**Kick-off: 145 kV outdoor circuit breaker**

Our utility customers are renewing open-air substations and need a three-pole live-tank SF6 circuit breaker that fits their existing bays. We plan 300 a year.

**Electrical duty.** 145 kV, 50 Hz, 3150 A continuous. It breaks 40 kA and carries 40 kA for 3 s. It withstands 650 kV lightning impulse to earth, with 25 mm of creepage per kV. The duty is open, 0.3 s, close-open, and the breaker must be ready for another closing within 20 s. The contacts part within 45 ms of the trip command, all poles within 3 ms of each other. Mechanical life is 10,000 operations.

**The bay.** Phases are 2000 mm apart. There are two foundations at 2950 mm centres, each with four M24 anchors on a 430 mm square. The lines arrive from opposite sides, on NEMA four-hole pads, and each may pull 1250 N sideways. The whole breaker stays within 5.1 m wide, 0.9 m deep and 5.6 m high, and under 2300 kg. Staff walk beneath it, so no live metal may hang lower than 3.1 m above the foundations.

**Site.** -25 to +40 °C, rain and dust; the control cabinet is to IP54. Gas loss is at most 0.5 % a year. The station offers 220 V DC and 230 V AC, but no compressed air. Two protection systems, each with its own battery, must be able to trip the breaker independently. If every supply fails, one person on the ground must still be able to make it ready, close it and trip it.

**Our shop.** We build switchgear in short runs. We can't set up large dies or moulds for this volume, and fitting is by hand.

# The design

**What the bay decides**

Two foundations must carry three poles. I put two legs at 2950 mm centres under one beam, with the poles at 2000 mm, so the outer ones overhang the legs by 525 mm. A closed box beam would be stiffer, but the linkage between the poles has to run somewhere dry and reachable. So the beam is an inverted lipped channel, 400 x 290 mm, folded from 6 mm S235, with screwed covers below and at the ends. Legs and beam are cut, folded and welded, then galvanised.

Each pole is a support column with the interrupter chamber on top. 25 mm/kV asks for 3625 mm of creepage on each insulator. Composite insulators would be lighter, but their sheds are moulded in large tools that we can't set up. Porcelain is turned, so I take that. The support is 1490 mm long with 30 sheds, the chamber 1400 mm with 29. Along the surface between the flanges I get about 4.3 m and 4.8 m.

With 1250 N on both terminals, the moment just above the support's lowest shed is 1250 x (2.75 + 1.32 m) = 5.1 kN m. On a 202 mm core with a 146 mm bore that is 8.6 MPa, and the gas adds under 1 MPa. IEC 60672-3 asks at least 50 MPa of even plain C 110 porcelain.

The flanges and crank housings are sand cast in aluminium A356, because sand needs only patterns and core boxes. The shape pays for that with draft, 3 mm radii and stock on the machined faces. Iron would add about 4.4 kg per litre on some 20 litres a pole, or 260 kg in all, and would break the mass limit.

**Blowing out 40 kA without a huge drive**

A plain puffer must compress all its blast gas mechanically. The piston area is about 11,500 mm², so every bar costs 1.15 kN a pole. At 10 bar, three poles over 128 mm could take up to 4.4 kJ. I choose a self-blast interrupter instead. On a fault the arc heats gas in a closed chamber, and that gas blows through the PTFE nozzle at current zero. The puffer only serves small currents, and a relief valve limits its pressure.

Continuous current and arc get separate contacts. Closed, the main contacts overlap by about 31 mm and the arcing contacts by 50 mm, edge to edge, so the main ones part first and stay clean. The arcing faces are tungsten-copper. The 24 main fingers are CuCr1Zr with 1340 mm² between them, which gives 2.35 A/mm². The tightest aluminium section is the support tube at its access holes, 2650 mm² or 1.19 A/mm². During 3 s at 40 kA the fingers run at 30 A/mm² and warm by about 20 K. The screwed joints are silvered faces on pilots, pressed by screws with conical washers, so no thread carries the main current.

**One drive for three poles**

Three separate drives would each have their own delay, and 3 ms between poles leaves little for that. I use one mechanism and tie the poles with two coupling rods inside the beam. I estimate 900 N m at a pole shaft. The 105 mm lever has an 80 mm arm at the ends of its swing, so the coupling rod takes at most 11.2 kN. That is 36 MPa at the threads of its 36 x 4 mm tube, which stretches under 0.3 mm over 2 m.

The motion enters the gas through a turning shaft. A sliding rod would drag 128 mm of its surface through the seal at each operation. A 40 mm shaft turning 80° moves 28 mm under its seal pack. Inside, a 110 mm crank lifts a glass-epoxy rod that runs up the column. Closing on a fault, the rod pushes with about 2 kN over 1874 mm between its pins. At 30 mm thick it would buckle at 3.9 kN, so I make it 32 mm: π² x 35 GPa x 51,500 mm⁴ / (1874 mm)² = 5.1 kN.

**Energy that waits**

There is no compressed air, and the sequence leaves 0.3 s before reclosing, so both the closing and the next opening must already be stored. Two springs do this. The opening spring gives ½ x 162 N/mm x (134² - 32²) mm² = 1.37 kJ. The closing spring must move the contacts and also load the opening spring. It gives ½ x 190 x (167² - 47²) = 2.44 kJ, 1.8 times as much. Its wire is 26 mm thick and works at about 710 MPa, so I have it hot coiled, set solid and shot-peened.

A motor charges the closing spring through 18:72 and 17:85 gears. At 83 rpm the charging wheel turns 25° a second, and one turn takes 14.5 s. A hand shaft joins the same train: 1500 N m at the wheel becomes 92 N m at the spanner, or up to 100 with gear losses.

Closed, the main lever pushes on its catch with 29 kN, far too much for a solenoid. The catch's long tail brings this down to 2.9 kN on a half-shaft. Friction there, at 0.1 on a 10 mm radius, asks 64 N at a 45 mm arm; with the return springs it comes to about 110 N. Each end of the half-shaft has its own trip lever and coil, one for each protection system. An oil buffer stops the opening stroke.

The mechanism is carried by two 20 mm S355 plates whose bearing seats are bored in one set-up each. Levers are cut from plate, then bored and broached. Shafts are turned and ground. The latching and rolling faces are hardened and ground. I buy the bearings, sprag cage, roller clutches, gearmotor, density monitor, self-sealing gas couplings, rupture discs and switches.

**Putting it together**

Legs and beam are welded, galvanised and bolted up. The coupling rods slide in from the beam's end. The mechanism is built and wired on the bench, goes into its cabinet, and hangs under the beam. Each pole is built upward: crank housing, support column, moving contacts, chamber, then the fixed contacts with the lid. The poles are lowered into the beam and pinned to the rods. Pipes and covers follow, then evacuation, filling and tests.

**Check against the brief**

- **Size:** met. 4565 x 800 x 5216 mm over screw heads and pads, within 5100 x 900 x 5600 mm.
- **Bay interfaces:** met. Phases at 2000 mm, legs at 2950 mm, M24 anchors on a 430 mm square and NEMA four-hole pads on opposite sides are as given.
- **Live metal:** met. The lowest is the support's upper flange, at 3630 mm; 3100 mm is asked.
- **Mass:** I specify 2110 kg, the full sum of about 2100 kg of pieces and 9 kg of gas, because crane and slings are chosen by it. That is under 2300 kg, but it is to be weighed.
- **Creepage:** met, with about 4.3 m at the worse insulator for the 3.63 m needed.
- **650 kV impulse:** to be tested first. IEC 60071-2 gives 1300 mm of air for 650 kV unless a test proves less, and the support has 1490 - 2 x 95 = 1300 mm between its flanges. Creepage alone would allow a support of 1345 mm, but its 1155 mm of air would see 563 kV/m, which leaves nothing in hand.
- **3150 A and 40 kA, carried and broken:** to be tested. My times and pressures leave out the arc's heat.
- **Parting in 45 ms:** I estimate 38 ms; to be tested, as is the 3 ms between poles.
- **Ready within 20 s:** 14.5 s at the motor's rated speed. Its 77 N m gives 1540 N m at the wheel, or about 1450 after gear losses, against an estimated peak of 1500. That falls short, so a stronger gearmotor of the same speed must be chosen before release, and this is to be tested cold and at low voltage.
- **Stored duty sequence:** both springs hold it; to be tested with the timing.
- **10,000 operations:** to be tested. The closing spring is sized for this life, at 710 MPa where EN 13906-1 allows about 800, and would not last 100,000.
- **Line pull:** the porcelain carries under 10 MPa of its 50; the complete pole on its beam is to be pull-tested.
- **Temperature:** at 5 bar the gas stays gaseous at -25 °C. It starts to condense near -30 °C, so this is no breaker for colder sites. For +40 °C, the heating test at 3150 A decides.
- **IP54 and gas loss:** to be tested.
- **Two independent trips:** met, with separate coils and circuits. At 70 % voltage either coil starts with 170 N, and the trip takes 110 N. They share the half-shaft, the catch, the auxiliary switch and the density monitor.
- **Work by hand:** met in layout. The highest knob is 1842 mm above the foundation; the knobs take up to about 5 N m, and the spanner effort is to be tested.
- **Shop:** no large die or mould is needed for our own pieces; the hours of hand fitting for 300 a year are still to be worked out.

design.py (build123d, millimetres) builds the pieces and their assembly, and ends with product, the parts list, where each made piece names the folder of its shop programs. Part 1 of 8:

FILE: design.py
"""Three-pole outdoor live-tank SF6 circuit breaker, 145 kV, 3150 A, 40 kA: open, with the closing spring charged."""

from math import acos, asin, atan2, cos, degrees, dist, hypot, pi, radians, sin, sqrt, tan

from build123d import *


X, Y, Z = Vector(1, 0, 0), Vector(0, 1, 0), Vector(0, 0, 1)
ON_BASE = (Align.CENTER, Align.CENTER, Align.MIN)
CUT = Mode.SUBTRACT


def polar(r, angle, about=(0, 0)):
    return about[0] + r * cos(radians(angle)), about[1] + r * sin(radians(angle))


def heading(a, b):
    return degrees(atan2(b[1] - a[1], b[0] - a[0]))


def swung(point, angle, about=(0, 0)):
    """A point of a lever that stands at an angle on its pivot."""
    return polar(hypot(*point), heading((0, 0), point) + angle, about)


def circle_of(d, count, start=0, about=(0, 0)):
    return [polar(d / 2, start + k * 360 / count, about) for k in range(count)]


def corners(w, h, about=(0, 0)):
    return [(about[0] + i * w / 2, about[1] + j * h / 2) for i in (-1, 1) for j in (-1, 1)]


def level(points, z):
    return [(*p, z) for p in points]


# Fits, on the diameter
PRESS, RUN, SLIP = 0.04, 0.06, 0.2
BEARING_FIT, ROLLER_FIT = 0.01, 0.03  # k5 and J7; m5 and N7 for the camshaft's bearings
SHRINK_FIT, PIN_FIT = 0.08, 0.06  # the crank on its shaft, and the crank pins
PLATE_PLAY, END_FLOAT = 1.5, 0.5  # beside a lever of rolled plate, which may be 1.3 over its thickness; behind a shaft's rear bearing
END_ROOM = 1  # a shaft ends so far short of its end washer for each rolled plate that the washer clamps
LONG_HEX_PLAY = 0.1  # comes off a hexagon that is milled flat by flat and takes plated discs
LOCATOR_D, LOCATOR_IN, LOCATOR_SLOT = 10, 12, 12  # the dowels of flanges and chassis, how far they go into each side, and the length of a second dowel's slot
UNDERCUT, HEX_ROOT, ROOT, CAST_FILLET, CAST_STOCK = 0.75, 1, 0.5, 3, 2.5  # radii, and the stock of a machined face
PITCH = {3: 0.5, 4: 0.7, 5: 0.8, 6: 1, 8: 1.25, 10: 1.5, 12: 1.75, 16: 2, 20: 2.5}
CLEAR = {4: 4.5, 5: 5.5, 6: 6.6, 8: 9, 10: 11, 12: 13.5, 16: 18, 20: 22}
WASHER = {6: (6.4, 12, 1.6), 8: (8.4, 16, 1.6), 12: (13, 24, 2.5), 16: (17, 30, 3), 20: (21, 37, 3)}

# Legs
LEG_PITCH, LEG_W, LEG_D, LEG_T, LEG_BEND = 2950, 145, 220, 8, 10
FOOT_W, FOOT_D, FOOT_T, ANCHOR_PITCH, ANCHOR_HOLE = 560, 590, 20, 430, 28
GUSSET_W, GUSSET_H, GUSSET_T, GUSSET_X = 160, 200, 12, 30
HEAD_W, HEAD_T = 290, 15
LEG_BOLTS = corners(220, 250)
EARTH_BOLTS = corners(75, 64, (0, 280))

# Beam
POLE_PITCH = 2000
POLE_X = [-POLE_PITCH, 0, POLE_PITCH]
BEAM_L, BEAM_W, BEAM_H, BEAM_Z = 4550, 400, 290, 1920
BEAM_T, BEAM_BEND, BEAM_LIP, SADDLE_T = 6, 8, 50, 15
BEAM_TOP, BEAM_MID, BEAM_GAP = BEAM_Z + BEAM_H, BEAM_Z + BEAM_H / 2, BEAM_W - 2 * BEAM_LIP
END_FRAME_T, END_COVER_T, END_SCREWS = 8, 3, corners(352, 242)
EYES = corners(4460, 320)
PHASE_D, PHASE_T, HAND_HOLE, PHASE_SCREWS = 240, 5, 196, circle_of(218, 4, 45)
UNDER_T, UNDER_W, UNDER_ROW = 2, 372, 168
UNDER_END, UNDER_LEFT, UNDER_RIGHT = (1621, 2275), (-1329, -621), (501, 1329)
UNDER_SPANS = [(-UNDER_END[1], -UNDER_END[0]), UNDER_END, UNDER_LEFT, UNDER_RIGHT]

# Gas system
MONITOR_X, MONITOR_Z, MONITOR_D, MONITOR_L = 1080, 2130, 92, 60
PORT_Z, PORT_PITCH, FITTING_L, PIPE_IN = 2010, 50, 26, 12
UNION_THREAD, UNION_GRIP, UNION_LIP, NIPPLE_NOSE, NIPPLE_COLLAR, NIPPLE_CUP = 26, 12, 4, (14, 10), (22, 4), 16  # DN8 gas coupling
NIPPLE_RING, NIPPLE_RING_AT, TEST_VALVE_L = (11, 1.5), -5, 50
PIPE_D, PIPE_WALL, PIPE_BEND, PIPE_Y = 10, 1, 25, 160
PIPE_CLIPS, BEAM_MOUNTS = [-1350, -680, 530, 1530], [(420 + 135 * k, 2110) for k in range(4)]
MANIFOLD_W, MANIFOLD_T, MANIFOLD_Z, HANGER_T = 90, 40, 1980, 10
MANIFOLD_SCREWS = [(-28, 2172), (28, 2172)]
PORT_HEX, PORT_RING, PLUG_THREAD, PLUG_RING = 32, (23, 2.5), 10, (12, 2)  # each fitting seats on an O-ring
STEM_D, STEM_FLATS, STEM_FLAT_AT, STEM_FLAT_W = 35, 30, 100, 20

# Pole columns
BASE_W, BASE_T, BASE_BOLTS = 390, 25, corners(320, 320)
FLANGE_CIRCLE = 350
FLANGE_BOLTS = circle_of(FLANGE_CIRCLE, 12, 15)
FLANGE_DOWELS = circle_of(FLANGE_CIRCLE, 2)  # the jig holds the chamber's flanges in line by these while they are cemented
SUPPORT_L, SUPPORT_END, SUPPORT_CORE, SUPPORT_SHEDS = 1490, 218, 202, (298, 334)  # leaves 1300 of air between the flanges, for 650 kV
CHAMBER_L, CHAMBER_END, CHAMBER_CORE, CHAMBER_SHEDS = 1400, 296, 290, (444, 408)
SHED_PITCH, SUPPORT_COUNT, SUPPORT_FIRST, CHAMBER_COUNT, CHAMBER_FIRST = 39, 30, 164, 29, 120
SHED_RIM, SHED_FACETS, SHED_ROOT, SHED_SLOPES = 3.5, 5, 3, (7, 15)  # rims and roots in facets
SUPPORT_BORE, CHAMBER_BORE, CEMENT_T, CEMENT_KEYS, CEMENT_KEY = 146, 230, 8, (22, 58), (16, 3)
SUPPORT_FLANGE_D, SUPPORT_FLANGE_T, SUPPORT_FLANGE_H = 390, 28, 95
CHAMBER_FLANGE_D, CHAMBER_FLANGE_T, CHAMBER_FLANGE_H, HEAD_FLANGE_H = 396, 30, 95, 120
TERMINAL_T, PAD_W, UPPER_REACH, LOWER_REACH, LOWER_STUB = 25, 180, 370, 430, 243
NEMA_PITCH, NEMA_HOLE, PAD_INSET = 44.45, 14.3, 50  # NEMA four-hole pad
SUPPORT_Z = BEAM_TOP + BASE_T
LOWER_Z = SUPPORT_Z + SUPPORT_L
CHAMBER_Z = LOWER_Z + TERMINAL_T
UPPER_Z = CHAMBER_Z + CHAMBER_L
POLE_TOP = UPPER_Z + TERMINAL_T
SUPPORT_RING, CHAMBER_RING, COVER_RING, DISC_RING = (175, 7), (255, 7), (200, 5), (60, 4)  # O-rings
GROOVE_DEPTH, GROOVE_WIDTH = 0.8, 1.35  # of the cord
GUARD_D, GUARD_H, GUARD_SCREWS, BURST_D, BURST_T, BURST_BORE = 134, 33, circle_of(112, 6), 80, 2, 50
GUARD_VENTS = (30, 90, 150)

# Crank housings and linkage; depths count forward from the pole's axis
SHAFT_X, SHAFT_Z = -70, 2070
CRANK_R, CRANK_OPEN, CRANK_SWING = 110, -15, 80
OUTER_R, OUTPUT_R, MAIN_SWING, LEVER_T = 105, 160, 40, 20
DRIVE_R = OUTPUT_R * sin(radians(MAIN_SWING / 2)) / sin(radians(CRANK_SWING / 2))
INNER_HEX, OUTER_HEX = 36, 34
DRUM_X, DRUM_BORE, DRUM_WALL, DRUM_FRONT, DRUM_BACK = -20, 190, 12, 32, 70
COVER_D, COVER_T, COVER_SPIGOT, COVER_SCREWS = 264, 18, 6, circle_of(242, 8, 22.5)
DOWEL_X, DOWEL_D, DOWEL_IN = -121, 8, 14
NECK_W, NECK_X, NECK_R, NECK_STEP, BASE_R, PARTING_Y, ISLAND_D, ISLAND_T, DRAFT = 136, 2, 18, 7, 20, 38, 236, 5.8, 1
SHIM_T, SEAL_AT, SEAL_D, GLAND_AT, GLAND_D, GLAND_T, GLAND_SCREWS = 2.5, 53, 56, 65, 108, 6, circle_of(94, 4, 45)
COUPLING_AT, DRIVE_AT = 85, 140
PIN_D, FORK_W, FORK_GAP, FORK_ROOT, CLEVIS_L, CLEVIS_SLOT, CLEVIS_SHANK, LOCK_NUT_T = 16, 44, 22, 6.5, 74, 64, 50, 15
ROD_FORK_L, ROD_FORK_SLOT, CLIP_GROOVE, ADJUST = 55, 42, (12, 1.35), 5
ROD_D, ROD_BORE, ROD_THREAD, END_WASHER_T = 36, 28, 30, 5
INSULATING_D, INSULATING_L, SOCKET_AT, SOCKET_END, ROD_PIN_AT, ROD_PIN_D = 32, 1874, 60, 125, 100, 10
PORT_Y = DRUM_BACK + COVER_T
OUTER_OPEN, DRIVE_OPEN = -90 - CRANK_SWING / 2, -CRANK_SWING / 2
CRANK_PIN = polar(CRANK_R, CRANK_OPEN, (SHAFT_X, SHAFT_Z))
OUTER_PIN = polar(OUTER_R, OUTER_OPEN, (SHAFT_X, SHAFT_Z))
DRIVE_PIN = polar(DRIVE_R, DRIVE_OPEN, (SHAFT_X, SHAFT_Z))


def eye_height(crank_angle):
    x, z = polar(CRANK_R, crank_angle, (SHAFT_X, SHAFT_Z))
    return z + sqrt(INSULATING_L**2 - x**2)


EYE_Z = eye_height(CRANK_OPEN)
STROKE = eye_height(CRANK_OPEN + CRANK_SWING) - EYE_Z

# Interrupter
TUBE_D, TUBE_BORE, TUBE_SOCKET, CARTRIDGE_THREAD = 120, 96, 5, 36
SEAT_RING_D, SEAT_RING_T, SEAT_SCREWS, CONICAL_WASHER = 184, 16, circle_of(158, 8, 22.5), (8.4, 18, 2)
PILOT_D, PILOT_BORE, PILOT_L = 100, 94, 4  # centres each contact's carrier in its terminal
PISTON_Z, PISTON_H, PISTON_SPIGOT, PISTON_HUB, PISTON_SEAT = 4175, 70, 20, 40, 96.5
BAND_AT, BAND_W, GUIDE_AT, GUIDE_W = (26, 42), 12, 58, 9
CYLINDER_D, CYLINDER_BORE, SKIRT_L, CYLINDER_HEAD, HEAD_RIM, CONTACT_SOCKET = 142, 126, 286, 14, 9, 16
ACTUATOR_D, ACTUATOR_BORE, ACTUATOR_L, EYE_L, EYE_THREAD = 35, 22, 342, 36, 24
ACTUATOR_THREAD, EYE_SHANK, EYE_FLAT, VENT_D, SLITS = 32, 22, 26, 12, 8
PARTITION_T, PARTITION_H, PARTITION_SOCKET, HOLDER_THREAD, HOLDER_STUD = 14, 84, 26, 30, 24
# The relief valve opens at 3 bar and holds the puffer under 4 bar, or 4.6 kN a pole, while the arc shuts the transfer valve
VALVE_CIRCLE, VALVE_RING, VALVE_T, VALVE_LIFT, VALVE_PORT_D, RELIEF_PIN_L, CIRCLIP_GROOVE = 74, (53, 93), 2, 4, 14, 30, (49, 2.15)
VALVE_PINS = circle_of(VALVE_CIRCLE, 3)
VALVE_PORTS, RELIEF_PORTS = [circle_of(VALVE_CIRCLE, 3, -angle) + circle_of(VALVE_CIRCLE, 3, angle) for angle in (47, 21)]  # each side of a pin
CONTACT_D, CONTACT_L, NOZZLE_D, NOZZLE_L, THROAT_Z = 96, 82, 78, 180, (108, 120)  # the pin leaves the throat 9 ms after the tulip, at 4.6 m/s
HOLDER_D, TULIP_D, TULIP_AT, TULIP_L, TULIP_WALL, ARC_PIN_D = 40, 34, 34, 56, 2.5, 20
TULIP_SLIT, FINGER_SLIT = (1, 32, 22.5, 24, TULIP_L), (1.5, 50, 65.5, -28, -76)  # the saw's width and diameter; its centre's radius, from z, to z
# The closed contacts bend each finger out by its bite: 90 N on a main finger with the garter spring, 60 N on one of the tulip
FINGER_BITE, TULIP_BITE, FINGER_D, FINGER_T, GARTER_GROOVE = 0.5, 0.4, 111, 4.5, (107, -70, -66)
FIXED_Z, TIP_L, SEAT_Z, SEAT_FACE, SEAT_WEB, SEAT_WEB_T = 4533, 54, 4620, 20, 93, 16
FINGER_PILOT, SHIELD_THREAD, SHIELD_SEAT, SHIELD_D, FINGERS = 108, 146, (24, 40), 160, 24
# Each joint of the current path is a silvered face on a pilot, pressed by screws with conical washers
JOINT_T, JOINT_TAP, FINGER_FLANGE_D, PIN_FLANGE_D, PIN_PILOT, EXHAUST_D, EXHAUSTS = 8, 13, 140, 52, (16, 10), 20, circle_of(74, 8, 22.5)
PISTON_SCREWS, CONTACT_SCREWS, FINGER_SCREWS, ARC_PIN_SCREWS = circle_of(108, 8, 22.5), circle_of(112, 6), circle_of(126, 6, 30), circle_of(38, 4)
JOINT_WASHER, PISTON_WASHER, PISTON_SINK, BRAZE_VENT_D, BRAZE_VENT_AT = (6.4, 12, 1.5), (5.3, 10, 1.2), (10.5, 7), 2.5, 2
PARTITION_Z = EYE_Z + EYE_L + ACTUATOR_L - PARTITION_SOCKET
HEAD_Z = PARTITION_Z + PARTITION_H + CYLINDER_HEAD
SUPPORT_TUBE_Z, CARRIER_Z = CHAMBER_Z + SEAT_RING_T - TUBE_SOCKET, SEAT_Z + SEAT_WEB + SEAT_WEB_T
SUPPORT_TUBE_L, CARRIER_L = PISTON_Z + PISTON_SPIGOT - SUPPORT_TUBE_Z, UPPER_Z - SEAT_RING_T + TUBE_SOCKET - CARRIER_Z
# Set screws lock the threads from -x: the thread's diameter, the height in the outer piece, the screw's size and length
SMALL_LOCK, LARGE_LOCK = (4, 4), (6, 6)
ROD_LOCK, HOLDER_LOCK = (EYE_THREAD, 12, *SMALL_LOCK), (HOLDER_THREAD, 19, *SMALL_LOCK)
PARTITION_LOCK, SHIELD_LOCK = (ACTUATOR_THREAD, 20, *LARGE_LOCK), (SHIELD_THREAD, 30, *LARGE_LOCK)

# Cabinet
CAB_X, CAB_W, CAB_D, CAB_Z, SHEET, SHEET_BEND, FLOOR_T, FRONT_RETURN = -60, 940, 530, 800, 2, 2, 3, 22
ROOF_W, ROOF_RIM = 1120, 22
CAB_TOP = BEAM_Z - SHEET
DOOR_W, DOOR_H, DOOR_RIM, DOOR_Z, DOOR_Y, DOOR_LAP, DOOR_GASKET_T = 870, 1036, 20, 1355, -290, 20, 7
WINDOW, WINDOW_W, WINDOW_H, WINDOW_R, PANE_T = (-131, -255), 350, 272, 60, 4  # from the door's middle
PLATE, PLATE_W, PLATE_H, PLATE_T = (0, 61), 190, 266, 1
PLATE_RIVETS = corners(PLATE_W - 18, PLATE_H - 18)
HANDLE, KEY_LOCK, LOCK_D, TONGUE_AT, TONGUE_T = (-375, 32), (-375, -129), 22, 27.2, 4
TONGUE_W, TONGUE_L, RAMP_Z, RAMP_ANGLE = 22, 45, 0.8, 20
HANDLE_SCREWS = [(0, 30), (0, -80)]
HINGE_X, HINGE_Y, HINGE_L, HINGE_Z, DOOR_SWING = 388, -286, 96, (1070, 1640), 120
HINGE_BASE_SCREWS, HINGE_LEAF_SCREWS = [(2, -34), (2, 34)], [(5, -13), (5, 13)]
SIDE_W, SIDE_T, SIDE_GASKET_T, SIDE_LAP, BREATHER_Z, BREATHER_THREAD = 480, 3, 14, 42, 950, 40
SIDE_SCREWS = corners(420, 974) + corners(420, 324) + circle_of(974, 2, 90)
SIDE_BOSS_D, SIDE_BOSS_H, SIDE_BOSS_TAP, SIDE_GASKET_AT = 18, 10, 8, -1.5  # the studs stop the cover with its foam squeezed by 29%
WELD_HEAD, CLEAT_W, CLEAT_L, CLEAT_HOLES = 3, 28, 460, [(-18, y) for y in (-180, 0, 180)]
ROOF_STUDS = [(CAB_X + side * (CAB_W / 2 - SHEET + u), y) for side in (-1, 1) for u, y in CLEAT_HOLES]
CAB_EARTH = (-225, 820)
SPARE_GLANDS, GLAND_THREAD = [(-188, -190), (-122, -190)], 25
STATION_X, STATION_Y = 366, (-140, -185, -230)  # the station's cables rise from here into the trunk
GLANDS = SPARE_GLANDS + [(STATION_X, y) for y in STATION_Y]
UPSTAND, UPSTAND_H, GAITER_FLANGE, GAITER_T = (80, 60, 6), 15, (94, 78, 12), 1.5
GAITER_MOUTH, GAITER_BORES, GAITER_FOLDS, GAITER_COLLAR = 66, (43, 54), 16, 12

# Mechanism; places are (x, z), depths are y
CHASSIS_X, CHASSIS_T, CHASSIS_Z, CHASSIS_SCREWS, SUNK = (-450, 130), 20, 1360, (-430, -160, 114), 10.5
CHASSIS_TOP = CAB_TOP - CHASSIS_T
FRONT_FACE, REAR_FACE, BASE_FRONT, BASE_BACK = -110, 40, -250, 70
FRONT_IN, REAR_IN = FRONT_FACE + CHASSIS_T, REAR_FACE - CHASSIS_T
HANGER_BOLTS, CHASSIS_DOWELS = corners(500, 250, (-160, 0)), (-400, 76)
CAM, MAIN = (-305, 1570), (-150, 1680)
JOURNAL, COLLAR, BIG_HEX, END_HEX, BEARING_SEAT, SPACER_L = 50, 62, 50, 41, 17, 27
LATCH_Y, LEVER_Y, CAM_Y, CAM_T, WHEEL_Y, WHEEL_T, DISC_Y, SWITCH_CAM_Y = -115, -40, -10, 25, 76, 30, 101, 141  # rear faces
ROLLER_ARM, ROLLER_OPEN, ROLLER_D, CAM_PLAY, SPRING_ARM = 140, 235, 62, 1, 150
STUD_D, STUD_L, STUD_THREAD_L, STUD_SPACER_T, STUD_RELIEF = 24, 49.5, 25, 6, (30, 3)  # track roller NUKR 62
# The cam lifts the main shaft past the trip catch, holds it there, and sets it down on the catch; degrees from the closing latch
# Its rise is skewed early, so that the crank's energy stays ahead of the load: it latches against 2000 N a pole when closing on a fault
OVERTRAVEL, CAM_RISE, CAM_SKEW, CAM_FALL, CAM_HOLLOW = 1, (6, 148), 0.9, (166, 174), 10
# The flywheel keeps the cam near 35 rad/s, so that the roller stays on it and the trip latch has 12 ms or more for the 11 that it needs.
# It carries the crank on past bottom dead centre, where a sprag backstop holds it with the cam clear of the roller's way
FLYWHEEL_D, FLYWHEEL_DISCS, CAM_OVERRUN, SPRAG, SPRAG_AT = 296, 3, 250, (72.22, 88.88, 21), 5.6
FLYWHEEL_HOLE, FLYWHEEL_HOLES = 50, circle_of(126, 6)
BACKSTOP_D, BACKSTOP_T, BACKSTOP_SCREWS = 150, 26, circle_of(122, 8, 22.5)
REAR_LEVER_Y, FLYWHEEL_Y = REAR_FACE + FRONT_FACE - LATCH_Y + LEVER_T, SWITCH_CAM_Y + FLYWHEEL_DISCS * LEVER_T
THROW, THROW_AT, CRANK_PIN_D, PIN_EYE_R, CRANK_DISC_R, CRANK_TOOTH_R = 60, 84, 36, 33, 88, 103
CRANK_SEAT, CRANK_HUB_D, CRANK_KEY, CRANK_KEYWAY = 48, 74, (14, 9, 22), (18.5, 27.8)  # key DIN 6885; its seat's floor and its way's top, from the axis
CAM_CLOSING = THROW_AT + 90
CRANK_REACH = CRANK_SWING / 2 + degrees(asin(OUTPUT_R * sin(radians(MAIN_SWING / 2 + OVERTRAVEL)) / DRIVE_R))
CONTACT_REACH = eye_height(CRANK_OPEN + CRANK_REACH) - EYE_Z
OUTPUT_OPEN = -MAIN_SWING / 2
OUTPUT_PIN, ROLLER = polar(OUTPUT_R, OUTPUT_OPEN, MAIN), polar(ROLLER_ARM, ROLLER_OPEN, MAIN)
CLOSING_PIN, OPENING_PIN = polar(THROW, THROW_AT, CAM), polar(SPRING_ARM, OUTPUT_OPEN, MAIN)
DRIVE_ROD_L, DRIVE_ROD_WAY = dist(OUTPUT_PIN, DRIVE_PIN), (2, -DRIVE_AT)
GAITER_FOOT = polar(CLEVIS_L + ADJUST + LOCK_NUT_T, heading(OUTPUT_PIN, DRIVE_PIN), OUTPUT_PIN)
GAITER_L = CAB_TOP - GAITER_FOOT[1]
STRAP_GAP, CLOSING_STRAP, OPENING_STRAP, STRAP_TOOLING = 2, 486, 570, [(70, 0), (435, 0)]
CLOSING_AXIS = (CAM[0], LATCH_Y - 1.5 * LEVER_T - STRAP_GAP)
OPENING_AXIS = (-5, LEVER_Y + LEVER_T / 2 + STRAP_GAP)
CLOSING_EYE = (CLOSING_AXIS[0], CLOSING_PIN[1] - sqrt(CLOSING_STRAP**2 - (CLOSING_PIN[0] - CLOSING_AXIS[0]) ** 2))
OPENING_EYE = (OPENING_AXIS[0], OPENING_PIN[1] - sqrt(OPENING_STRAP**2 - (OPENING_PIN[0] - OPENING_AXIS[0]) ** 2))
SPIGOT_D, SPIGOT_H, SPRING_POCKET, GUIDE_PITCH, GUIDE_D, GUIDE_L = 124, 5, 4, 224, 30, 500
GUIDE_THREAD, GUIDE_FLATS, GUIDE_FLAT_L, GUIDE_BUSH_D, TIE_W, TIE_HOLE = 20, 27, 10, 34, 60, 46
# A nut draws each spring up its clevis's rod, and lets it down again in the cabinet, with the plate on its guides and above the tie.
# It runs 113 to its split pin; the discharged closing spring is compressed by 100 at most, wherever the backstop holds the crank
SPRING_CLEVIS_L, SPRING_CLEVIS_SLOT, DRAW_THREAD, DRAW_ROD_L, WEDGE_WASHER, SPLIT_PIN_D = 50, 30, 20, 166, (21.4, 30.7, 3.4), 4
DRAW_END = SPRING_CLEVIS_L + DRAW_ROD_L
SPLIT_PIN_AT = DRAW_END - 4.5
SPRING_TOP = CHASSIS_Z - CHASSIS_T + SPRING_POCKET
CLOSING_SEAT, OPENING_SEAT = CLOSING_EYE[1] - SPRING_CLEVIS_L - SPIGOT_H, OPENING_EYE[1] - SPRING_CLEVIS_L - SPIGOT_H
# Springs: wire, outside, active coils, free length. Closing gives 2440 J, opening 1380 J.
# Both are hot coiled from 51CrV4, hardened in oil, set solid and shot-peened; they work at 710 and 600 MPa by EN 13906-1, which allows about 800
CLOSING_SPRING, OPENING_SPRING = (26, 180, 6.5, 422), (24, 174, 6, 372)
RETURN_SPRING, CATCH_SPRING, RELIEF_SPRING = (1.1, 12, 8.5, 44), (2.2, 13, 20, 88), (1.5, 9.5, 11, 38)
COIL_SPRING, BUFFER_SPRING = (0.7, 10.4, 10, 55), (2, 22, 8, 70)
RETURN_L, POCKET_D, POCKET_DEPTH, POCKET_ROOT, POST_D, POST_SEAT, POST_SPIGOT, PIVOT_D, PAWL_BORE, STOP_D = 25, 14, 4, 1, 22, 5, 12, 20, 22, 10
# Gears: module, teeth
WHEEL_GEAR, PINION_GEAR, MIDDLE_GEAR, MOTOR_GEAR, BACKLASH = (4, 85), (4, 17), (2.5, 72), (2.5, 18), 0.2
PINION_AT, PINION_SHAFT_D, PINION_HEX, MIDDLE_HEX, MIDDLE_Y, MIDDLE_T, MOTOR_SHAFT_D, MOTOR_KEYWAY = -33, 30, 24, 32, 15, 20, 19, (6, 12.4)
WHEEL_HUB_D, WHEEL_HUB_L, WHEEL_HUB_ROOT = 80, DISC_Y - LEVER_T - WHEEL_Y - SLIP, 1
ABUTMENT = 40  # of bearing NJ 206: the gears bear on its inner ring only
PINION = polar(WHEEL_GEAR[0] * (WHEEL_GEAR[1] + PINION_GEAR[1]) / 2, PINION_AT, CAM)
MOTOR = polar(MIDDLE_GEAR[0] * (MIDDLE_GEAR[1] + MOTOR_GEAR[1]) / 2, 0, PINION)
PINION_TURN, WHEEL_TURN = PINION_AT + 180, PINION_AT - 9.5 * 360 / WHEEL_GEAR[1]
MOTOR_TURN = 180 + (180 - PINION_TURN * MIDDLE_GEAR[1]) / MOTOR_GEAR[1]
MOTOR_SCREWS, MOTOR_SPIGOT, MOTOR_FLANGE_T = corners(86, 86), 60, 10
# Charging by hand takes up to 100 N m, clockwise. The hand pinion sits on two roller clutches, so that the motor cannot swing the spanner
HAND_GEAR, HAND_AT, HAND_CLUTCH, HAND_BUSH, HAND_HEX, HAND_END = (2.5, 22), 215, (30, 37, 30), (20, 23, 20), 17, (210, 235)
HAND_CLUTCHES = 2
HAND_PINION_L = HAND_CLUTCHES * HAND_CLUTCH[2]
HAND = polar(MIDDLE_GEAR[0] * (MIDDLE_GEAR[1] + HAND_GEAR[1]) / 2, HAND_AT, PINION)
HAND_TURN = HAND_AT + 180 + (180 - (PINION_TURN - HAND_AT) * MIDDLE_GEAR[1]) / HAND_GEAR[1]
DRIVE_DISC_R, PAWL_PIVOT, PAWL_SEAT, PAWL_LAG, LIFT_PIN_D = 80, (-75, 90), (-35, 98), 1, 12  # on the wheel
PAWL_NOSE = [(0, 82), (-3, 98)]
LIFT_PIN = polar(160, WHEEL_TURN + 149, CAM)
LIFT_THREAD, LIFT_COLLAR_D, LIFT_COLLAR_T = 12, 20, 8  # the pin draws the loaded pawl with up to 2.4 kN
RATCHET_R, RATCHET_ROOT, RATCHET_TEETH, RATCHET_HUB, PAWL_REACH = 40, 31, 12, 14, 34
RATCHET_FACES = [180 - PINION_TURN + k * 360 / RATCHET_TEETH for k in range(RATCHET_TEETH)]
HOLDING_PIVOT, HOLDING_SEAT = (PINION[0] - 44, PINION[1] + 55), (-6, -35)
LATCH_PIVOT, LATCH_ARM, LATCH_SEAT, LATCH_STOP, ARM_W = (CAM[0] + 70, CAM[1] + 101), 65, (5, 44), (-14, 32), 18
LATCH_SWING, LATCH_ROLLER, LATCH_SLOT = 15, (10, 24, 10), (34, 10.4, 4.2)  # the crank meets the roller with 5 J, about 13 kN
LATCH_NOSE = (CAM[0] + LATCH_ROLLER[1] / 2 - LATCH_PIVOT[0], 0)
SECTOR_R, SECTOR_STEP, STEP_SLANT, CATCH_REACH, CATCH_TAIL, CATCH_TAIL_AT, CATCH_LIFT, CATCH_FALL = 120, 10, 23, (80, 125), 220, 173, 7, 2.5
CATCH_PIVOT, AXLE_D, AXLE_COLLAR, CATCH_EYE = (MAIN[0] + CATCH_REACH[0], MAIN[1] + CATCH_REACH[1]), 30, 38, 34
CATCH_SEATS = [polar(step, 180 + CATCH_LIFT, (-130, 23)) for step in (0, 25)]
HALF_D, HALF_JOURNAL, HALF_BEARING_D, HALF_HEX, HALF_SWING, TRIP_ARM = 20, 16, 22, 13, 12, 45
TAIL_PLAY, TRIP_PLAY = 0.4, 0.7  # the catch's tail passes the half shaft's flat by the first; the push rods stand off their levers by the second
HALF = swung((CATCH_TAIL + TAIL_PLAY, -HALF_D / 2 - SLIP), CATCH_TAIL_AT, CATCH_PIVOT)
TRIP_TURN, TRIP_SEAT = -HALF_SWING / 2, (-5, -32)
# Release coils count z toward the latch, from the bracket's rear face: 7 ohms behind a resistor of 33, 5.5 A at 220 V until the auxiliary switch cuts them.
# A trip coil starts with 250 N (170 at 70% of the voltage) against 110, and frees the catch in 17 ms; the close coil with 210 N (170 at 85%) against 140
COIL_D, COIL_BORE, COIL_THREAD, COIL_WALL, COIL_AXIS, COIL_TIP, COIL_STROKE, TRIP_STROKE, COIL_TURNS, COIL_WIRE = 72, 66, 68, 10, 20, 16, 16, 10, 1350, 0.8
BRACKET_T, BRACKET_H, BRACKET_SCREWS, POLE_NOSE, POLE_T, CORE_D, CORE_CONE, CORE_FACE = 16, 38, (-22, 22), 20, 8, 30, (10, 14.5, 16), -24
BOBBIN_L, BOBBIN_D, BOBBIN_CHEEK, WINDING_D, LEAD_AT, LEAD_HOLE = 72, 33, 2, 63, -44, 12
PUSH_ROD_D, PUSH_SPIGOT, PUSH_GROOVE, COIL_POCKET = 8, (6, 14), (6, 0.75), (11, -4)
COIL_END, COIL_REACH, PLUNGER_FACE = -POLE_T - BOBBIN_L - COIL_WALL, BRACKET_T + COIL_TIP, CORE_FACE - COIL_STROKE
CLOSE_COIL = (LATCH_PIVOT[0] - ARM_W / 2 - COIL_REACH, LATCH_PIVOT[1] + LATCH_ARM)
TRIP_COIL = (HALF[0] + TRIP_ARM * tan(radians(-TRIP_TURN)) + ARM_W / 2 + TRIP_PLAY + COIL_REACH, HALF[1] - TRIP_ARM)
COILS = [(CLOSE_COIL, 0), (TRIP_COIL, 180)]
PLUNGER_TAIL = COIL_END - COIL_STROKE - 4
# The hand lever pushes the close coil's plunger, with 3 N m at the knob. Both knobs turn clockwise, which tightens their threads
CLOSE_AXLE, CLOSE_ARM, CLOSE_SWING, CLOSE_STOP = (CLOSE_COIL[0] + PLUNGER_TAIL - 12, CLOSE_COIL[1] - 28), 38, 35, (-14, 28)
# The interlock falls behind the closing latch as the main shaft leaves its open position
INTERLOCK, INTERLOCK_REACH, INTERLOCK_W, INTERLOCK_FALL = (MAIN[0] + 25, MAIN[1] + 72), 100, 10, 7
INTERLOCK_TAIL_AT, INTERLOCK_SEAT, INTERLOCK_CAM_R, INTERLOCK_LOBE, INTERLOCK_LOBE_AT = -30, (5, 32), 43, (28, 20), 105
# Return springs: the seat in the lever, and the way to the post
LATCH_SPRING = (swung(LATCH_SEAT, 0, LATCH_PIVOT), 0)
TRIP_SPRING = (swung(TRIP_SEAT, TRIP_TURN, HALF), 180 + TRIP_TURN)
HOLDING_SPRING = (swung(HOLDING_SEAT, 0, HOLDING_PIVOT), 180)
INTERLOCK_SPRING = (swung(INTERLOCK_SEAT, INTERLOCK_TAIL_AT, INTERLOCK), INTERLOCK_TAIL_AT)
PAWL_SPRING = (swung(PAWL_SEAT, WHEEL_TURN, CAM), 90 + WHEEL_TURN)
CATCH_SPRINGS_AT = [swung(seat, -CATCH_LIFT, CATCH_PIVOT) for seat in CATCH_SEATS]
SPRING_GUIDES, SPRING_GUIDE_D = [(x, LEVER_Y - LEVER_T / 2) for x, _ in CATCH_SPRINGS_AT], 6
CATCH_SPRING_L = CHASSIS_TOP + POCKET_DEPTH - CATCH_SPRINGS_AT[0][1]
# The oil buffer counts z from the top of its head, pressed in; it is met once the pin has left the throat, and takes about 400 J at 53 MPa.
# The oil stands over the piston at the top of its stroke, and the air above it makes room for the rod
HEEL, HEEL_R, BUFFER_X, BUFFER_THREAD, BUFFER_STROKE, BUFFER_SPRING_L = (100, -8), 30, -58, 45, 16, 26
BUFFER_BORE, BUFFER_MOUTH, BUFFER_COLLAR, BUFFER_FLOOR, BUFFER_END, BUFFER_GLAND_THREAD = 38, -18, -34, -137, -145, 42
SLEEVE_D, SLEEVE_BORE, SLEEVE_TOP, ORIFICE_D, ORIFICES, RETURN_PORT_D, RETURN_PORTS = 34, 28, -37, 1, (-93, -98, -102), 5, (-62, -44)
SLEEVE_FLOOR, SLEEVE_ROOT = BUFFER_FLOOR + 4, 1
BUFFER_ROD_D, BUFFER_SPIGOT, BUFFER_PISTON, BUFFER_PORTS = 16, (12, 10), (-102, -90), circle_of(21.5, 6)
ROD_RING, ROD_RING_AT, GLAND_RING, GLAND_RING_AT = (15.5, 2.5), -27, (34.5, 2), -33.5
BUFFER_BLOCK_W, BUFFER_BLOCK_H, BUFFER_BLOCK_T, BUFFER_SCREWS, BUFFER_DOWELS = 92, 50, 62, corners(70, 30), [(-35, 0), (35, 0)]
BUFFER_TOP = swung(HEEL, OUTPUT_OPEN, MAIN)[1] - HEEL_R
BUFFER_BLOCK_Z = BUFFER_TOP + BUFFER_COLLAR - BUFFER_BLOCK_H / 2
BRIDGE_Y, BRIDGE_T, PILLARS = 118, 6, [(-345, 1775), (-80, 1730), (-90, 1600)]
AUX_SCREWS, AUX_SQUARE = corners(56, 56), 8
LIMIT_W, LIMIT_L, LIMIT_T, LIMIT_TIP, LIMIT_TRAVEL, LIMIT_SCREWS, SWITCH_CAM_R = 32, 60, 16, 14, 4, [(-10, 45), (10, 45)], 64
LIMIT_Z = CAM[1] + SWITCH_CAM_R + LIMIT_TIP
FLAG_Y, FLAG_W, FLAG_SCREWS = -246, 40, [(-15, -60), (15, -60)]
SIGHT_X, SIGHT_Z, COUNTER_Z, INDICATOR_SCREWS = (-192, -98), 1120, 1205, (-195, -95)
INDICATOR_X, INDICATOR_W, INDICATOR_FOOT, SIGHT_W, SIGHT_H, SIGHT_LAP = sum(SIGHT_X) / 2, 160, 990, 34, 36, 12
FLAG_LAP, SIGN_D, SIGN_LINE = 30, 24, 3
CLOSED_LIFT = polar(SPRING_ARM, OUTPUT_OPEN + MAIN_SWING, MAIN)[1] - OPENING_PIN[1]
SCREEN_X, SCREEN_Z, SCREEN_T, SCREEN_BEND, SPANNER_HOLE, KNOB_HOLE = (-470, 138), (865, 1850), 4, 16, 32, 22
SPINDLE_D, SPINDLE_THREAD, KNOB_REACH = 18, 8, 65
SCREEN_POSTS, SCREEN_EDGE, SCREEN_FEET = [(-430, 1825), (84, 1825), (84, 1390)], (-380, -260), [(-430, 885), (84, 885)]
SCREEN_SCREWS = SCREEN_POSTS + SCREEN_FEET + [(x, CHASSIS_Z - CHASSIS_T / 2) for x in SCREEN_EDGE]

# Control panel
PANEL_X, PANEL_T, PANEL_TOP = (140, 395), 2.5, 1880
PANEL_Y = FRONT_FACE - PANEL_T
PANEL_SCREWS, PANEL_FEET = [(112, z) for z in (1420, 1630, 1840)], [(180, -90), (355, -90)]
RAIL_X, RAIL_L, RAIL_H, RAIL_Z, RAIL_SCREWS = 245, 200, 7.5, (1770, 1610, 1290, 1150, 960), (-87.5, 87.5)
BUTTON_Z, BUTTON_X, BUTTON_L, BUTTON_TRAVEL = 1450, (175, 220, 265), 40, 4
# Rail devices: width, height, shoulder, pitch of the terminals
BREAKER, RELAY, THERMOSTAT, STRIP, HEATER = (35.8, 86, 44, 18), (45, 70, 48, 8.5), (34, 64, 30, 12), (146, 48, 34, 6), (60, 110, 24, 6)
BREAKER_X, THERMOSTAT_X, RELAY_X, HEATER_X, MOUTH = (-54, -18, 18), 54, (-69, -23, 23, 69), (-45, 45), 14
RESISTOR, RESISTOR_X = (17.5, 60, 34, 8), 88
DUCT_W, DUCT_H, DUCT_T, DUCT_L, SLOT_W, SLOT_PITCH, DUCT_Z = 25, 80, 1.5, 204, 12, 18, (1862, 1682, 1520, 1358, 1214)
TRUNK_W, TRUNK_X, TRUNK_Z, TRUNK_L, TRUNK_SCREWS = 40, 368, 1520, 710, (-280, -80, 260)
GROMMET, GROMMET_HOLE, ROOF_GLAND, MOUNT_H, MOUNT_FLOOR = (320, BUTTON_Z), 25, (300, -30), 10, 4
LOOM_Z, TRUNK_MOUNTS = 1876, [(362, 1530 + 100 * k) for k in range(3)]
PANEL_MOUNTS, BRIDGE_MOUNTS, COIL_MOUNT = [*TRUNK_MOUNTS, (310, 1835)], [(-200, 1815), (-312, 1815)], (-360, 1808)
REAR_MOUNTS, FRONT_MOUNTS = [(90 - 118 * k, LOOM_Z) for k in range(5)], [(-412 + 90 * k, LOOM_Z) for k in range(3)]
STATION_MOUNTS = [(STATION_X, z) for z in (900, 1040)]
LAMP_X, LAMP_Y, LAMP_D, LAMP_L, LAMP_FOOT, LAMP_SCREWS = 110, -230, 32, 300, 5, [(-160, 0), (160, 0)]
LAMP_RAIL_X, LAMP_RAIL_W, LAMP_STUDS, DOOR_SWITCH_Z = (-115, 328), 44, [(x, LAMP_Y) for x in (-95, 300)], 1831
LAMP_Z = CAB_TOP - WELD_HEAD - FLOOR_T
DOOR_EARTH, FLOOR_EARTHS, LUG_T, LOCK_WASHER = (345, -400), [(260, -205), (310, -215), (310, -178), (310, -141)], 1.2, (8.4, 15, 0.8)


# Features


def outline(points, plane=Plane.XY):
    """A closed outline; a third number rounds that corner."""
    with BuildSketch(plane) as sketch:
        Polygon(*[p[:2] for p in points], align=None)
        for u, v, radius in [p for p in points if len(p) == 3]:
            fillet(sketch.vertices().sort_by_distance((u, v, 0))[0], radius)
    return sketch.sketch


def lobes(*pairs):
    """The outline of a lever: pairs of circles (x, y, r), each joined by its tangents."""
    with BuildSketch() as sketch:
        for a, b in pairs:
            way, spread = heading(a, b), degrees(acos((a[2] - b[2]) / dist(a[:2], b[:2])))
            Polygon(*[polar(c[2], way + side * spread, c) for c, side in ((a, -1), (b, -1), (b, 1), (a, 1))], align=None)
        for x, y, r in sorted({c for pair in pairs for c in pair}):
            with Locations((x, y)):
                Circle(r)
    return sketch.sketch


def rounded(w, h, r, at=(0, 0), plane=Plane.XY):
    with BuildSketch(plane) as sketch:
        with Locations(at):
            RectangleRounded(w, h, r)
    return sketch.sketch


def bordered(sizes, by, at=(0, 0)):
    """A rounded rectangle (width, height, radius) with so much more all round."""
    return rounded(sizes[0] + 2 * by, sizes[1] + 2 * by, sizes[2] + by, at)


def folded(points, t, r, plane=Plane.XY):
    """The section of a sheet whose outer face runs anticlockwise through the points, with square bends of inner radius r."""
    ways = [heading(a, b) for a, b in zip(points, points[1:])]
    outer = [points[0], *[(*p, r + t) for p in points[1:-1]], points[-1]]
    bends = [(*polar(t * sqrt(2), way + 135, p), r) for p, way in zip(points[1:-1], ways)]
    return outline(outer + [polar(t, ways[-1] + 90, points[-1]), *bends[::-1], polar(t, ways[0] + 90, points[0])], plane)


def teeth(module, count):
    """Involute teeth of 20 degrees, the first on +x."""
    pitch = module * count / 2
    base, root, tip = pitch * cos(radians(20)), pitch - 1.25 * module, pitch + module

    def half(r):
        roll = acos(min(base / r, 1))
        return degrees((pi * module - BACKLASH * 2) / (4 * pitch) + tan(radians(20)) - radians(20) - tan(roll) + roll)

    start = max(base, root)
    foot = half(start) + degrees(0.2 * module / root) * (root < base)
    radii = [start + (tip - start) * f for f in (0, 0.12, 0.35, 0.65, 1)]
    with BuildLine() as tooth:
        for side in (-1, 1):
            Spline([polar(r, side * half(r)) for r in radii])
            if root < base:
                ThreePointArc(polar(root, side * foot), polar((root + base) / 2, side * half(base)), polar(base, side * half(base)))
        ThreePointArc(polar(tip, -half(tip)), (tip, 0), polar(tip, half(tip)))
        ThreePointArc(polar(root, foot), polar(root, 180 / count), polar(root, 360 / count - foot))
    with BuildSketch() as sketch:
        make_face([edge.rotate(Axis.Z, k * 360 / count) for k in range(count) for edge in tooth.edges()])
    return sketch.sketch


def turn(profile, mode=Mode.ADD):
    """Revolves a profile of (radius, z) about z."""
    revolve(outline(profile, Plane.XZ), Axis.Z, mode=mode)


def stepped(start, *steps, undercuts=()):
    """A shaft along z from start, in steps of (diameter, z at which it ends). Shoulders at the undercuts' z get a round groove for the grinding wheel."""
    ends = [start, *[z for _, z in steps]]
    with BuildSketch(Plane.XZ) as section:
        Polygon((0, start), *[p for (d, z1), z0 in zip(steps, ends) for p in ((d / 2, z0), (d / 2, z1))], (0, ends[-1]), align=None)
        for (d, z), (beyond, _) in zip(steps, steps[1:]):
            if z in undercuts:
                with Locations((d / 2, z - UNDERCUT) if d < beyond else (beyond / 2, z + UNDERCUT)):
                    Circle(UNDERCUT, mode=CUT)
    revolve(section.sketch, Axis.Z)


def slab(sketch, z0, z1, mode=Mode.ADD):
    extrude(Pos(0, 0, z0) * sketch, z1 - z0, dir=Z, mode=mode)


def block(x0, x1, y0, y1, z0, z1, mode=Mode.ADD):
    with Locations((x0, y0, z0)):
        Box(x1 - x0, y1 - y0, z1 - z0, align=Align.MIN, mode=mode)


def boss(d, length, places=((0, 0, 0),), along=Z, mode=Mode.ADD):
    with Locations(*[Plane(Vector(*p), z_dir=along).location for p in places]):
        Cylinder(d / 2, length, align=ON_BASE, mode=mode)


def bore(d, length, places=((0, 0, 0),), along=Z):
    boss(d, length, places, along, CUT)


def drill(d, depth, places=((0, 0, 0),), along=Z):
    """Blind holes that end in the drill's point."""
    with BuildPart() as tool:
        turn([(0, 0), (d / 2, 0), (d / 2, depth), (0, depth + 0.3 * d)])
    with Locations(*[Plane(Vector(*p), z_dir=along).location for p in places]):
        add(tool.part, mode=CUT)


def tap(m, depth, places=((0, 0, 0),), along=Z, pitch=None):
    """Blind tapped holes, drilled three pitches deeper than the thread."""
    pitch = pitch or PITCH[m]
    drill(round(m - pitch, 1), depth + 3 * pitch, places, along)
    bore(m, depth, places, along)


def relief(d, pitch, shoulder, way, inside=False):
    """The groove in which a thread ends, two pitches wide from its shoulder toward way."""
    floor, crest = (d + 0.5, d - 2 * pitch) if inside else (d - 1.5 * pitch, d)
    groove(floor, crest, shoulder, shoulder + way * 2 * pitch)


def countersink(m, t, points):
    """Holes for countersunk screws through a plate that lies from z = 0 to t."""
    bore(CLEAR[m], t, points)
    with Locations(*level(points, t - 1.12 * m)):
        Cone(0, 1.12 * m, 1.12 * m, align=ON_BASE, mode=CUT)


def lock_hole(lock):
    d, z, m, _ = lock
    bore(m, 30, [(2 - d / 2, 0, z)], -X)


def dowel_holes(places, along, play=0):
    drill(LOCATOR_D + play, LOCATOR_IN + 2, places, along)


def hexagon(flats, z0, z1, mode=Mode.ADD):
    slab(outline(circle_of(flats / cos(radians(30)), 6)), z0, z1, mode)


def over_corners(flats):
    return round(flats / cos(radians(30)) - 0.9 * HEX_ROOT)


def hex_seat(flats, z0, z1):
    """A hexagon on a shaft, with its corners turned off."""
    with BuildSketch() as section:
        RegularPolygon(flats / 2, 6, major_radius=False)
        Circle(over_corners(flats) / 2, mode=Mode.INTERSECT)
    slab(section.sketch, z0, z1)


def hex_hole(flats, t=LEVER_T, turned_by=0):
    slab(outline([(*p, HEX_ROOT) for p in circle_of((flats + RUN) / cos(radians(30)), 6, turned_by)]), 0, t, CUT)


def spring_seat(at, along):
    """The pocket of a return spring in the edge of a lever; at is the middle of its floor."""
    with BuildPart() as tool:
        turn([(0, 0), (POCKET_D / 2, 0, POCKET_ROOT), (POCKET_D / 2, 2 * POCKET_DEPTH), (0, 2 * POCKET_DEPTH)])
    with Locations(Plane((*at, LEVER_T / 2), z_dir=along).location):
        add(tool.part, mode=CUT)


def groove(d0, d1, z0, z1):
    turn([(d0 / 2, z0), (d1 / 2, z0), (d1 / 2, z1), (d0 / 2, z1)], CUT)


def radial_groove(ring, d, at, way):
    """The floor and both sides of the groove of an O-ring that seals on diameter d; way is 1 if the groove lies outside it."""
    return d + way * 2 * GROOVE_DEPTH * ring[1], at - GROOVE_WIDTH * ring[1] / 2, at + GROOVE_WIDTH * ring[1] / 2


def ring_groove(ring, at, along):
    """The groove of an O-ring (bore, cord) in a face; the gas holds the ring against its outer wall."""
    outside, width = ring[0] + 2 * ring[1], GROOVE_WIDTH * ring[1]
    with Locations(Plane(at, z_dir=along).location):
        add(sleeve(outside - 2 * width, outside, GROOVE_DEPTH * ring[1]), mode=CUT)


def hollow_edges(part):
    """The edges at which two faces meet in an inside corner."""
    sides = {}
    for face in part.faces():
        for edge in face.edges():
            sides.setdefault(edge, []).append(face)

    def hollow(point, a, b):
        up, out = a.normal_at(point), b.normal_at(point)
        return up.get_angle(out) > 10 and a.distance_to(point + (out - up * up.dot(out)).normalized() * 0.2) < 0.1

    return ShapeList(edge for edge, faces in sides.items() if len(faces) == 2 and hollow(edge @ 0.5, *faces))


def blend(part, radius, where=lambda point: True):
    """Rounds the inside corners of a part that is being built."""
    fillet([edge for edge in hollow_edges(part.part) if where(edge @ 0.5)], radius)


def pan(w, h, rim, t=SHEET, r=SHEET_BEND):
    """A sheet with its face on z = 0 and four rims folded down."""
    out = r + t
    extrude(folded([(w / 2, -rim), (w / 2, 0), (-w / 2, 0), (-w / 2, -rim)], t, r, Plane.XZ), h / 2 - out, both=True)
    extrude(folded([(h / 2, -rim), (h / 2, 0), (-h / 2, 0), (-h / 2, -rim)], t, r, Plane.YZ), w / 2 - out, both=True)
    for x in (-w / 2, w / 2 - t):
        block(x, x + t, -h / 2 + t + 0.3, h / 2 - t - 0.3, -rim, -out)
    for y in (-h / 2, h / 2 - t):
        block(-w / 2 + t, w / 2 - t, y, y + t, -rim, -out)


def sleeve(inside, outside, length):
    with BuildPart() as part:
        boss(outside, length)
        bore(inside, length)
    return part.part


def coil(spring, length):
    return sleeve(spring[1] - 2 * spring[0], spring[1], length)


# Standard parts

FLATS = {5: 8, 6: 10, 8: 13, 10: 16, 12: 18, 16: 24, 20: 30, 22: 27, 24: 36, 25: 30, 30: 46, 40: 46}


def chamfered_hexagon(flats, height):
    hexagon(flats, 0, height)
    edge, corner = 0.06 * flats, 0.58 * flats
    turn([(0, 0), (flats / 2 - 0.1, 0), (corner, edge), (corner, height - edge), (flats / 2 - 0.1, height), (0, height)], Mode.INTERSECT)


def shank(m, length):
    turn([(0, 0), (m / 2, 0), (m / 2, 0.5 - length), (m / 2 - 0.5, -length), (0, -length)])


def make_bolt(m, length):
    with BuildPart() as part:
        chamfered_hexagon(FLATS[m], {6: 4, 8: 5.3, 10: 6.4, 12: 7.5, 16: 10, 20: 12.5}[m])
        shank(m, length)
    return part.part

def make_nut(m, height=None):
    with BuildPart() as part:
        height = height or {6: 5.2, 8: 6.8, 12: 10.8, 16: 14.8, 20: 18}[m]
        chamfered_hexagon(FLATS[m], height)
        bore(m, height)
    return part.part


def make_washer(m):
    return sleeve(*WASHER[m])


def make_cap_screw(m, length):
    head, key = {4: (7, 3), 5: (8.5, 4), 6: (10, 5), 8: (13, 6), 10: (16, 8), 12: (18, 10)}[m]
    with BuildPart() as part:
        turn([(0, 0), (head / 2, 0), (head / 2, 0.9 * m), (head / 2 - 0.1 * m, m), (0, m)])
        shank(m, length)
        hexagon(key, 0.45 * m, m, mode=CUT)
    return part.part


def make_sprung_screw(m, length, washer):
    """A cap screw with a captive conical washer, pressed flat."""
    with BuildPart() as part:
        boss(*washer[1:])
        with Locations((0, 0, washer[2])):
            add(make_cap_screw(m, length))
    return part.part


def make_button_screw(m, length):
    head, key = {4: (7.6, 2.5), 5: (9.5, 3), 6: (10.5, 4), 8: (14, 5)}[m]
    with BuildPart() as part:
        turn([(0, 0), (head / 2, 0), (head / 2, 0.08 * m), (0.42 * head, 0.33 * m, 0.6 * m), (0.23 * head, 0.55 * m), (0, 0.55 * m)])
        shank(m, length)
        hexagon(key, 0.2 * m, m, mode=CUT)
    return part.part


def make_sunk_screw(m, length):
    with BuildPart() as part:
        turn([(0, 0), (1.12 * m, 0), (0, -1.12 * m)])
        shank(m, length)
        hexagon(0.6 * m, -0.4 * m, 0, mode=CUT)
    return part.part


def make_set_screw(m, length):
    with BuildPart() as part:
        shank(m, length)
        hexagon(m / 2, -m / 2, 0, mode=CUT)
    return part.part


def make_shoulder_screw(length):
    with BuildPart() as part:
        stepped(-9.5, (5, 0), (6, length), (10, length + 4.5))
        hexagon(3, length + 2, length + 4.5, mode=CUT)
    return part.part


def make_dowel(d, length):
    with BuildPart() as part:
        boss(d, length)
        chamfer(part.edges().filter_by(GeomType.CIRCLE), d / 10)
    return part.part


def make_split_pin():
    r = SPLIT_PIN_D / 2 - 0.15
    with BuildPart() as part:
        boss(2 * r, 28, along=-Z)
        with Locations(Pos(0, 0, 2) * Rot(90, 0, 0)):
            Torus(2.7, 1)
    return part.part


def key_seat(mode, middle):
    """The crank's key, or its seat: on +x, along z about the middle."""
    width, _, length = CRANK_KEY
    with BuildSketch(Plane.YZ.offset(CRANK_KEYWAY[0])) as sketch:
        SlotOverall(length, width, rotation=90)
    extrude(Pos(0, 0, middle) * sketch.sketch, CRANK_KEY[1], mode=mode)


def make_crank_key():
    with BuildPart() as part:
        key_seat(Mode.ADD, 0)
    return part.part


def make_weld_screw():
    with BuildPart() as part:
        stepped(0, (19, WELD_HEAD), (8, WELD_HEAD + 25))
    return part.part


def make_weld_stud():
    with BuildPart() as part:
        boss(SIDE_BOSS_D, SIDE_BOSS_H)
        bore(6, SIDE_BOSS_TAP, [(0, 0, SIDE_BOSS_H)], -Z)
    return part.part


def make_rivet():
    with BuildPart() as part:
        turn([(0, -4.8), (2.6, -4.8, 1.7), (2.6, -3), (1.5, -3), (1.5, 0), (2.6, 0), (2.6, 1.8, 1.7), (0, 1.8)])
    return part.part


def make_e_clip(seat):
    outside, t = {6: (12, 0.7), 12: (23, 1.3)}[seat]
    with BuildPart() as part:
        add(sleeve(seat, outside, t))
        block(0, outside, -0.425 * seat, 0.425 * seat, 0, t, CUT)
    return part.part


def make_circlip():
    lugs = [polar(28, side * 14) for side in (-1, 1)]
    with BuildPart() as part:
        boss(57, 2, [(-1.2, 0)])
        boss(8, 2, lugs)
        bore(CIRCLIP_GROOVE[0], 2)
        bore(2.5, 2, lugs)
        block(0, 40, -3, 3, 0, 2, CUT)
    return part.part


def make_o_ring(ring):
    with BuildPart() as part:
        Torus((ring[0] + ring[1]) / 2, ring[1] / 2)
    return part.part


def make_eye_bolt():
    with BuildPart() as part:
        turn([(0, 0), (17.5, 0), (17.5, 6), (11, 14), (0, 14)])
        with Locations(Pos(0, 0, 35) * Rot(90, 0, 0)):
            Torus(24.5, 7)
        shank(16, 27)
    return part.part


# Legs and beam


def make_foot_plate():
    with BuildPart() as part:
        slab(rounded(FOOT_W, FOOT_D, 6), 0, FOOT_T)
        bore(ANCHOR_HOLE, FOOT_T, corners(ANCHOR_PITCH, ANCHOR_PITCH))  # M24 anchors
    return part.part


def make_leg():
    """A channel that is open toward the middle of the breaker."""
    x, y = LEG_W / 2, LEG_D / 2
    with BuildPart() as part:
        slab(folded([(-x, -y), (x, -y), (x, y), (-x, y)], LEG_T, LEG_BEND), 0, BEAM_Z - HEAD_T - FOOT_T)
        bore(CLEAR[12], LEG_T, [(x, v, z - FOOT_T) for v, z in EARTH_BOLTS], -X)
    return part.part


def make_gusset():
    with BuildPart() as part:
        slab(outline([(15, 0), (GUSSET_W, 0), (GUSSET_W, 15), (15, GUSSET_H), (0, GUSSET_H), (0, 15)]), 0, GUSSET_T)
    return part.part


def make_head_plate():
    with BuildPart() as part:
        slab(rounded(HEAD_W, BEAM_W, 6), 0, HEAD_T)
        bore(CLEAR[16], HEAD_T, LEG_BOLTS)
    return part.part


def under_screws(span):
    return [(x, y) for x in (span[0] + 30, sum(span) / 2, span[1] - 30) for y in (-UNDER_ROW, UNDER_ROW)]
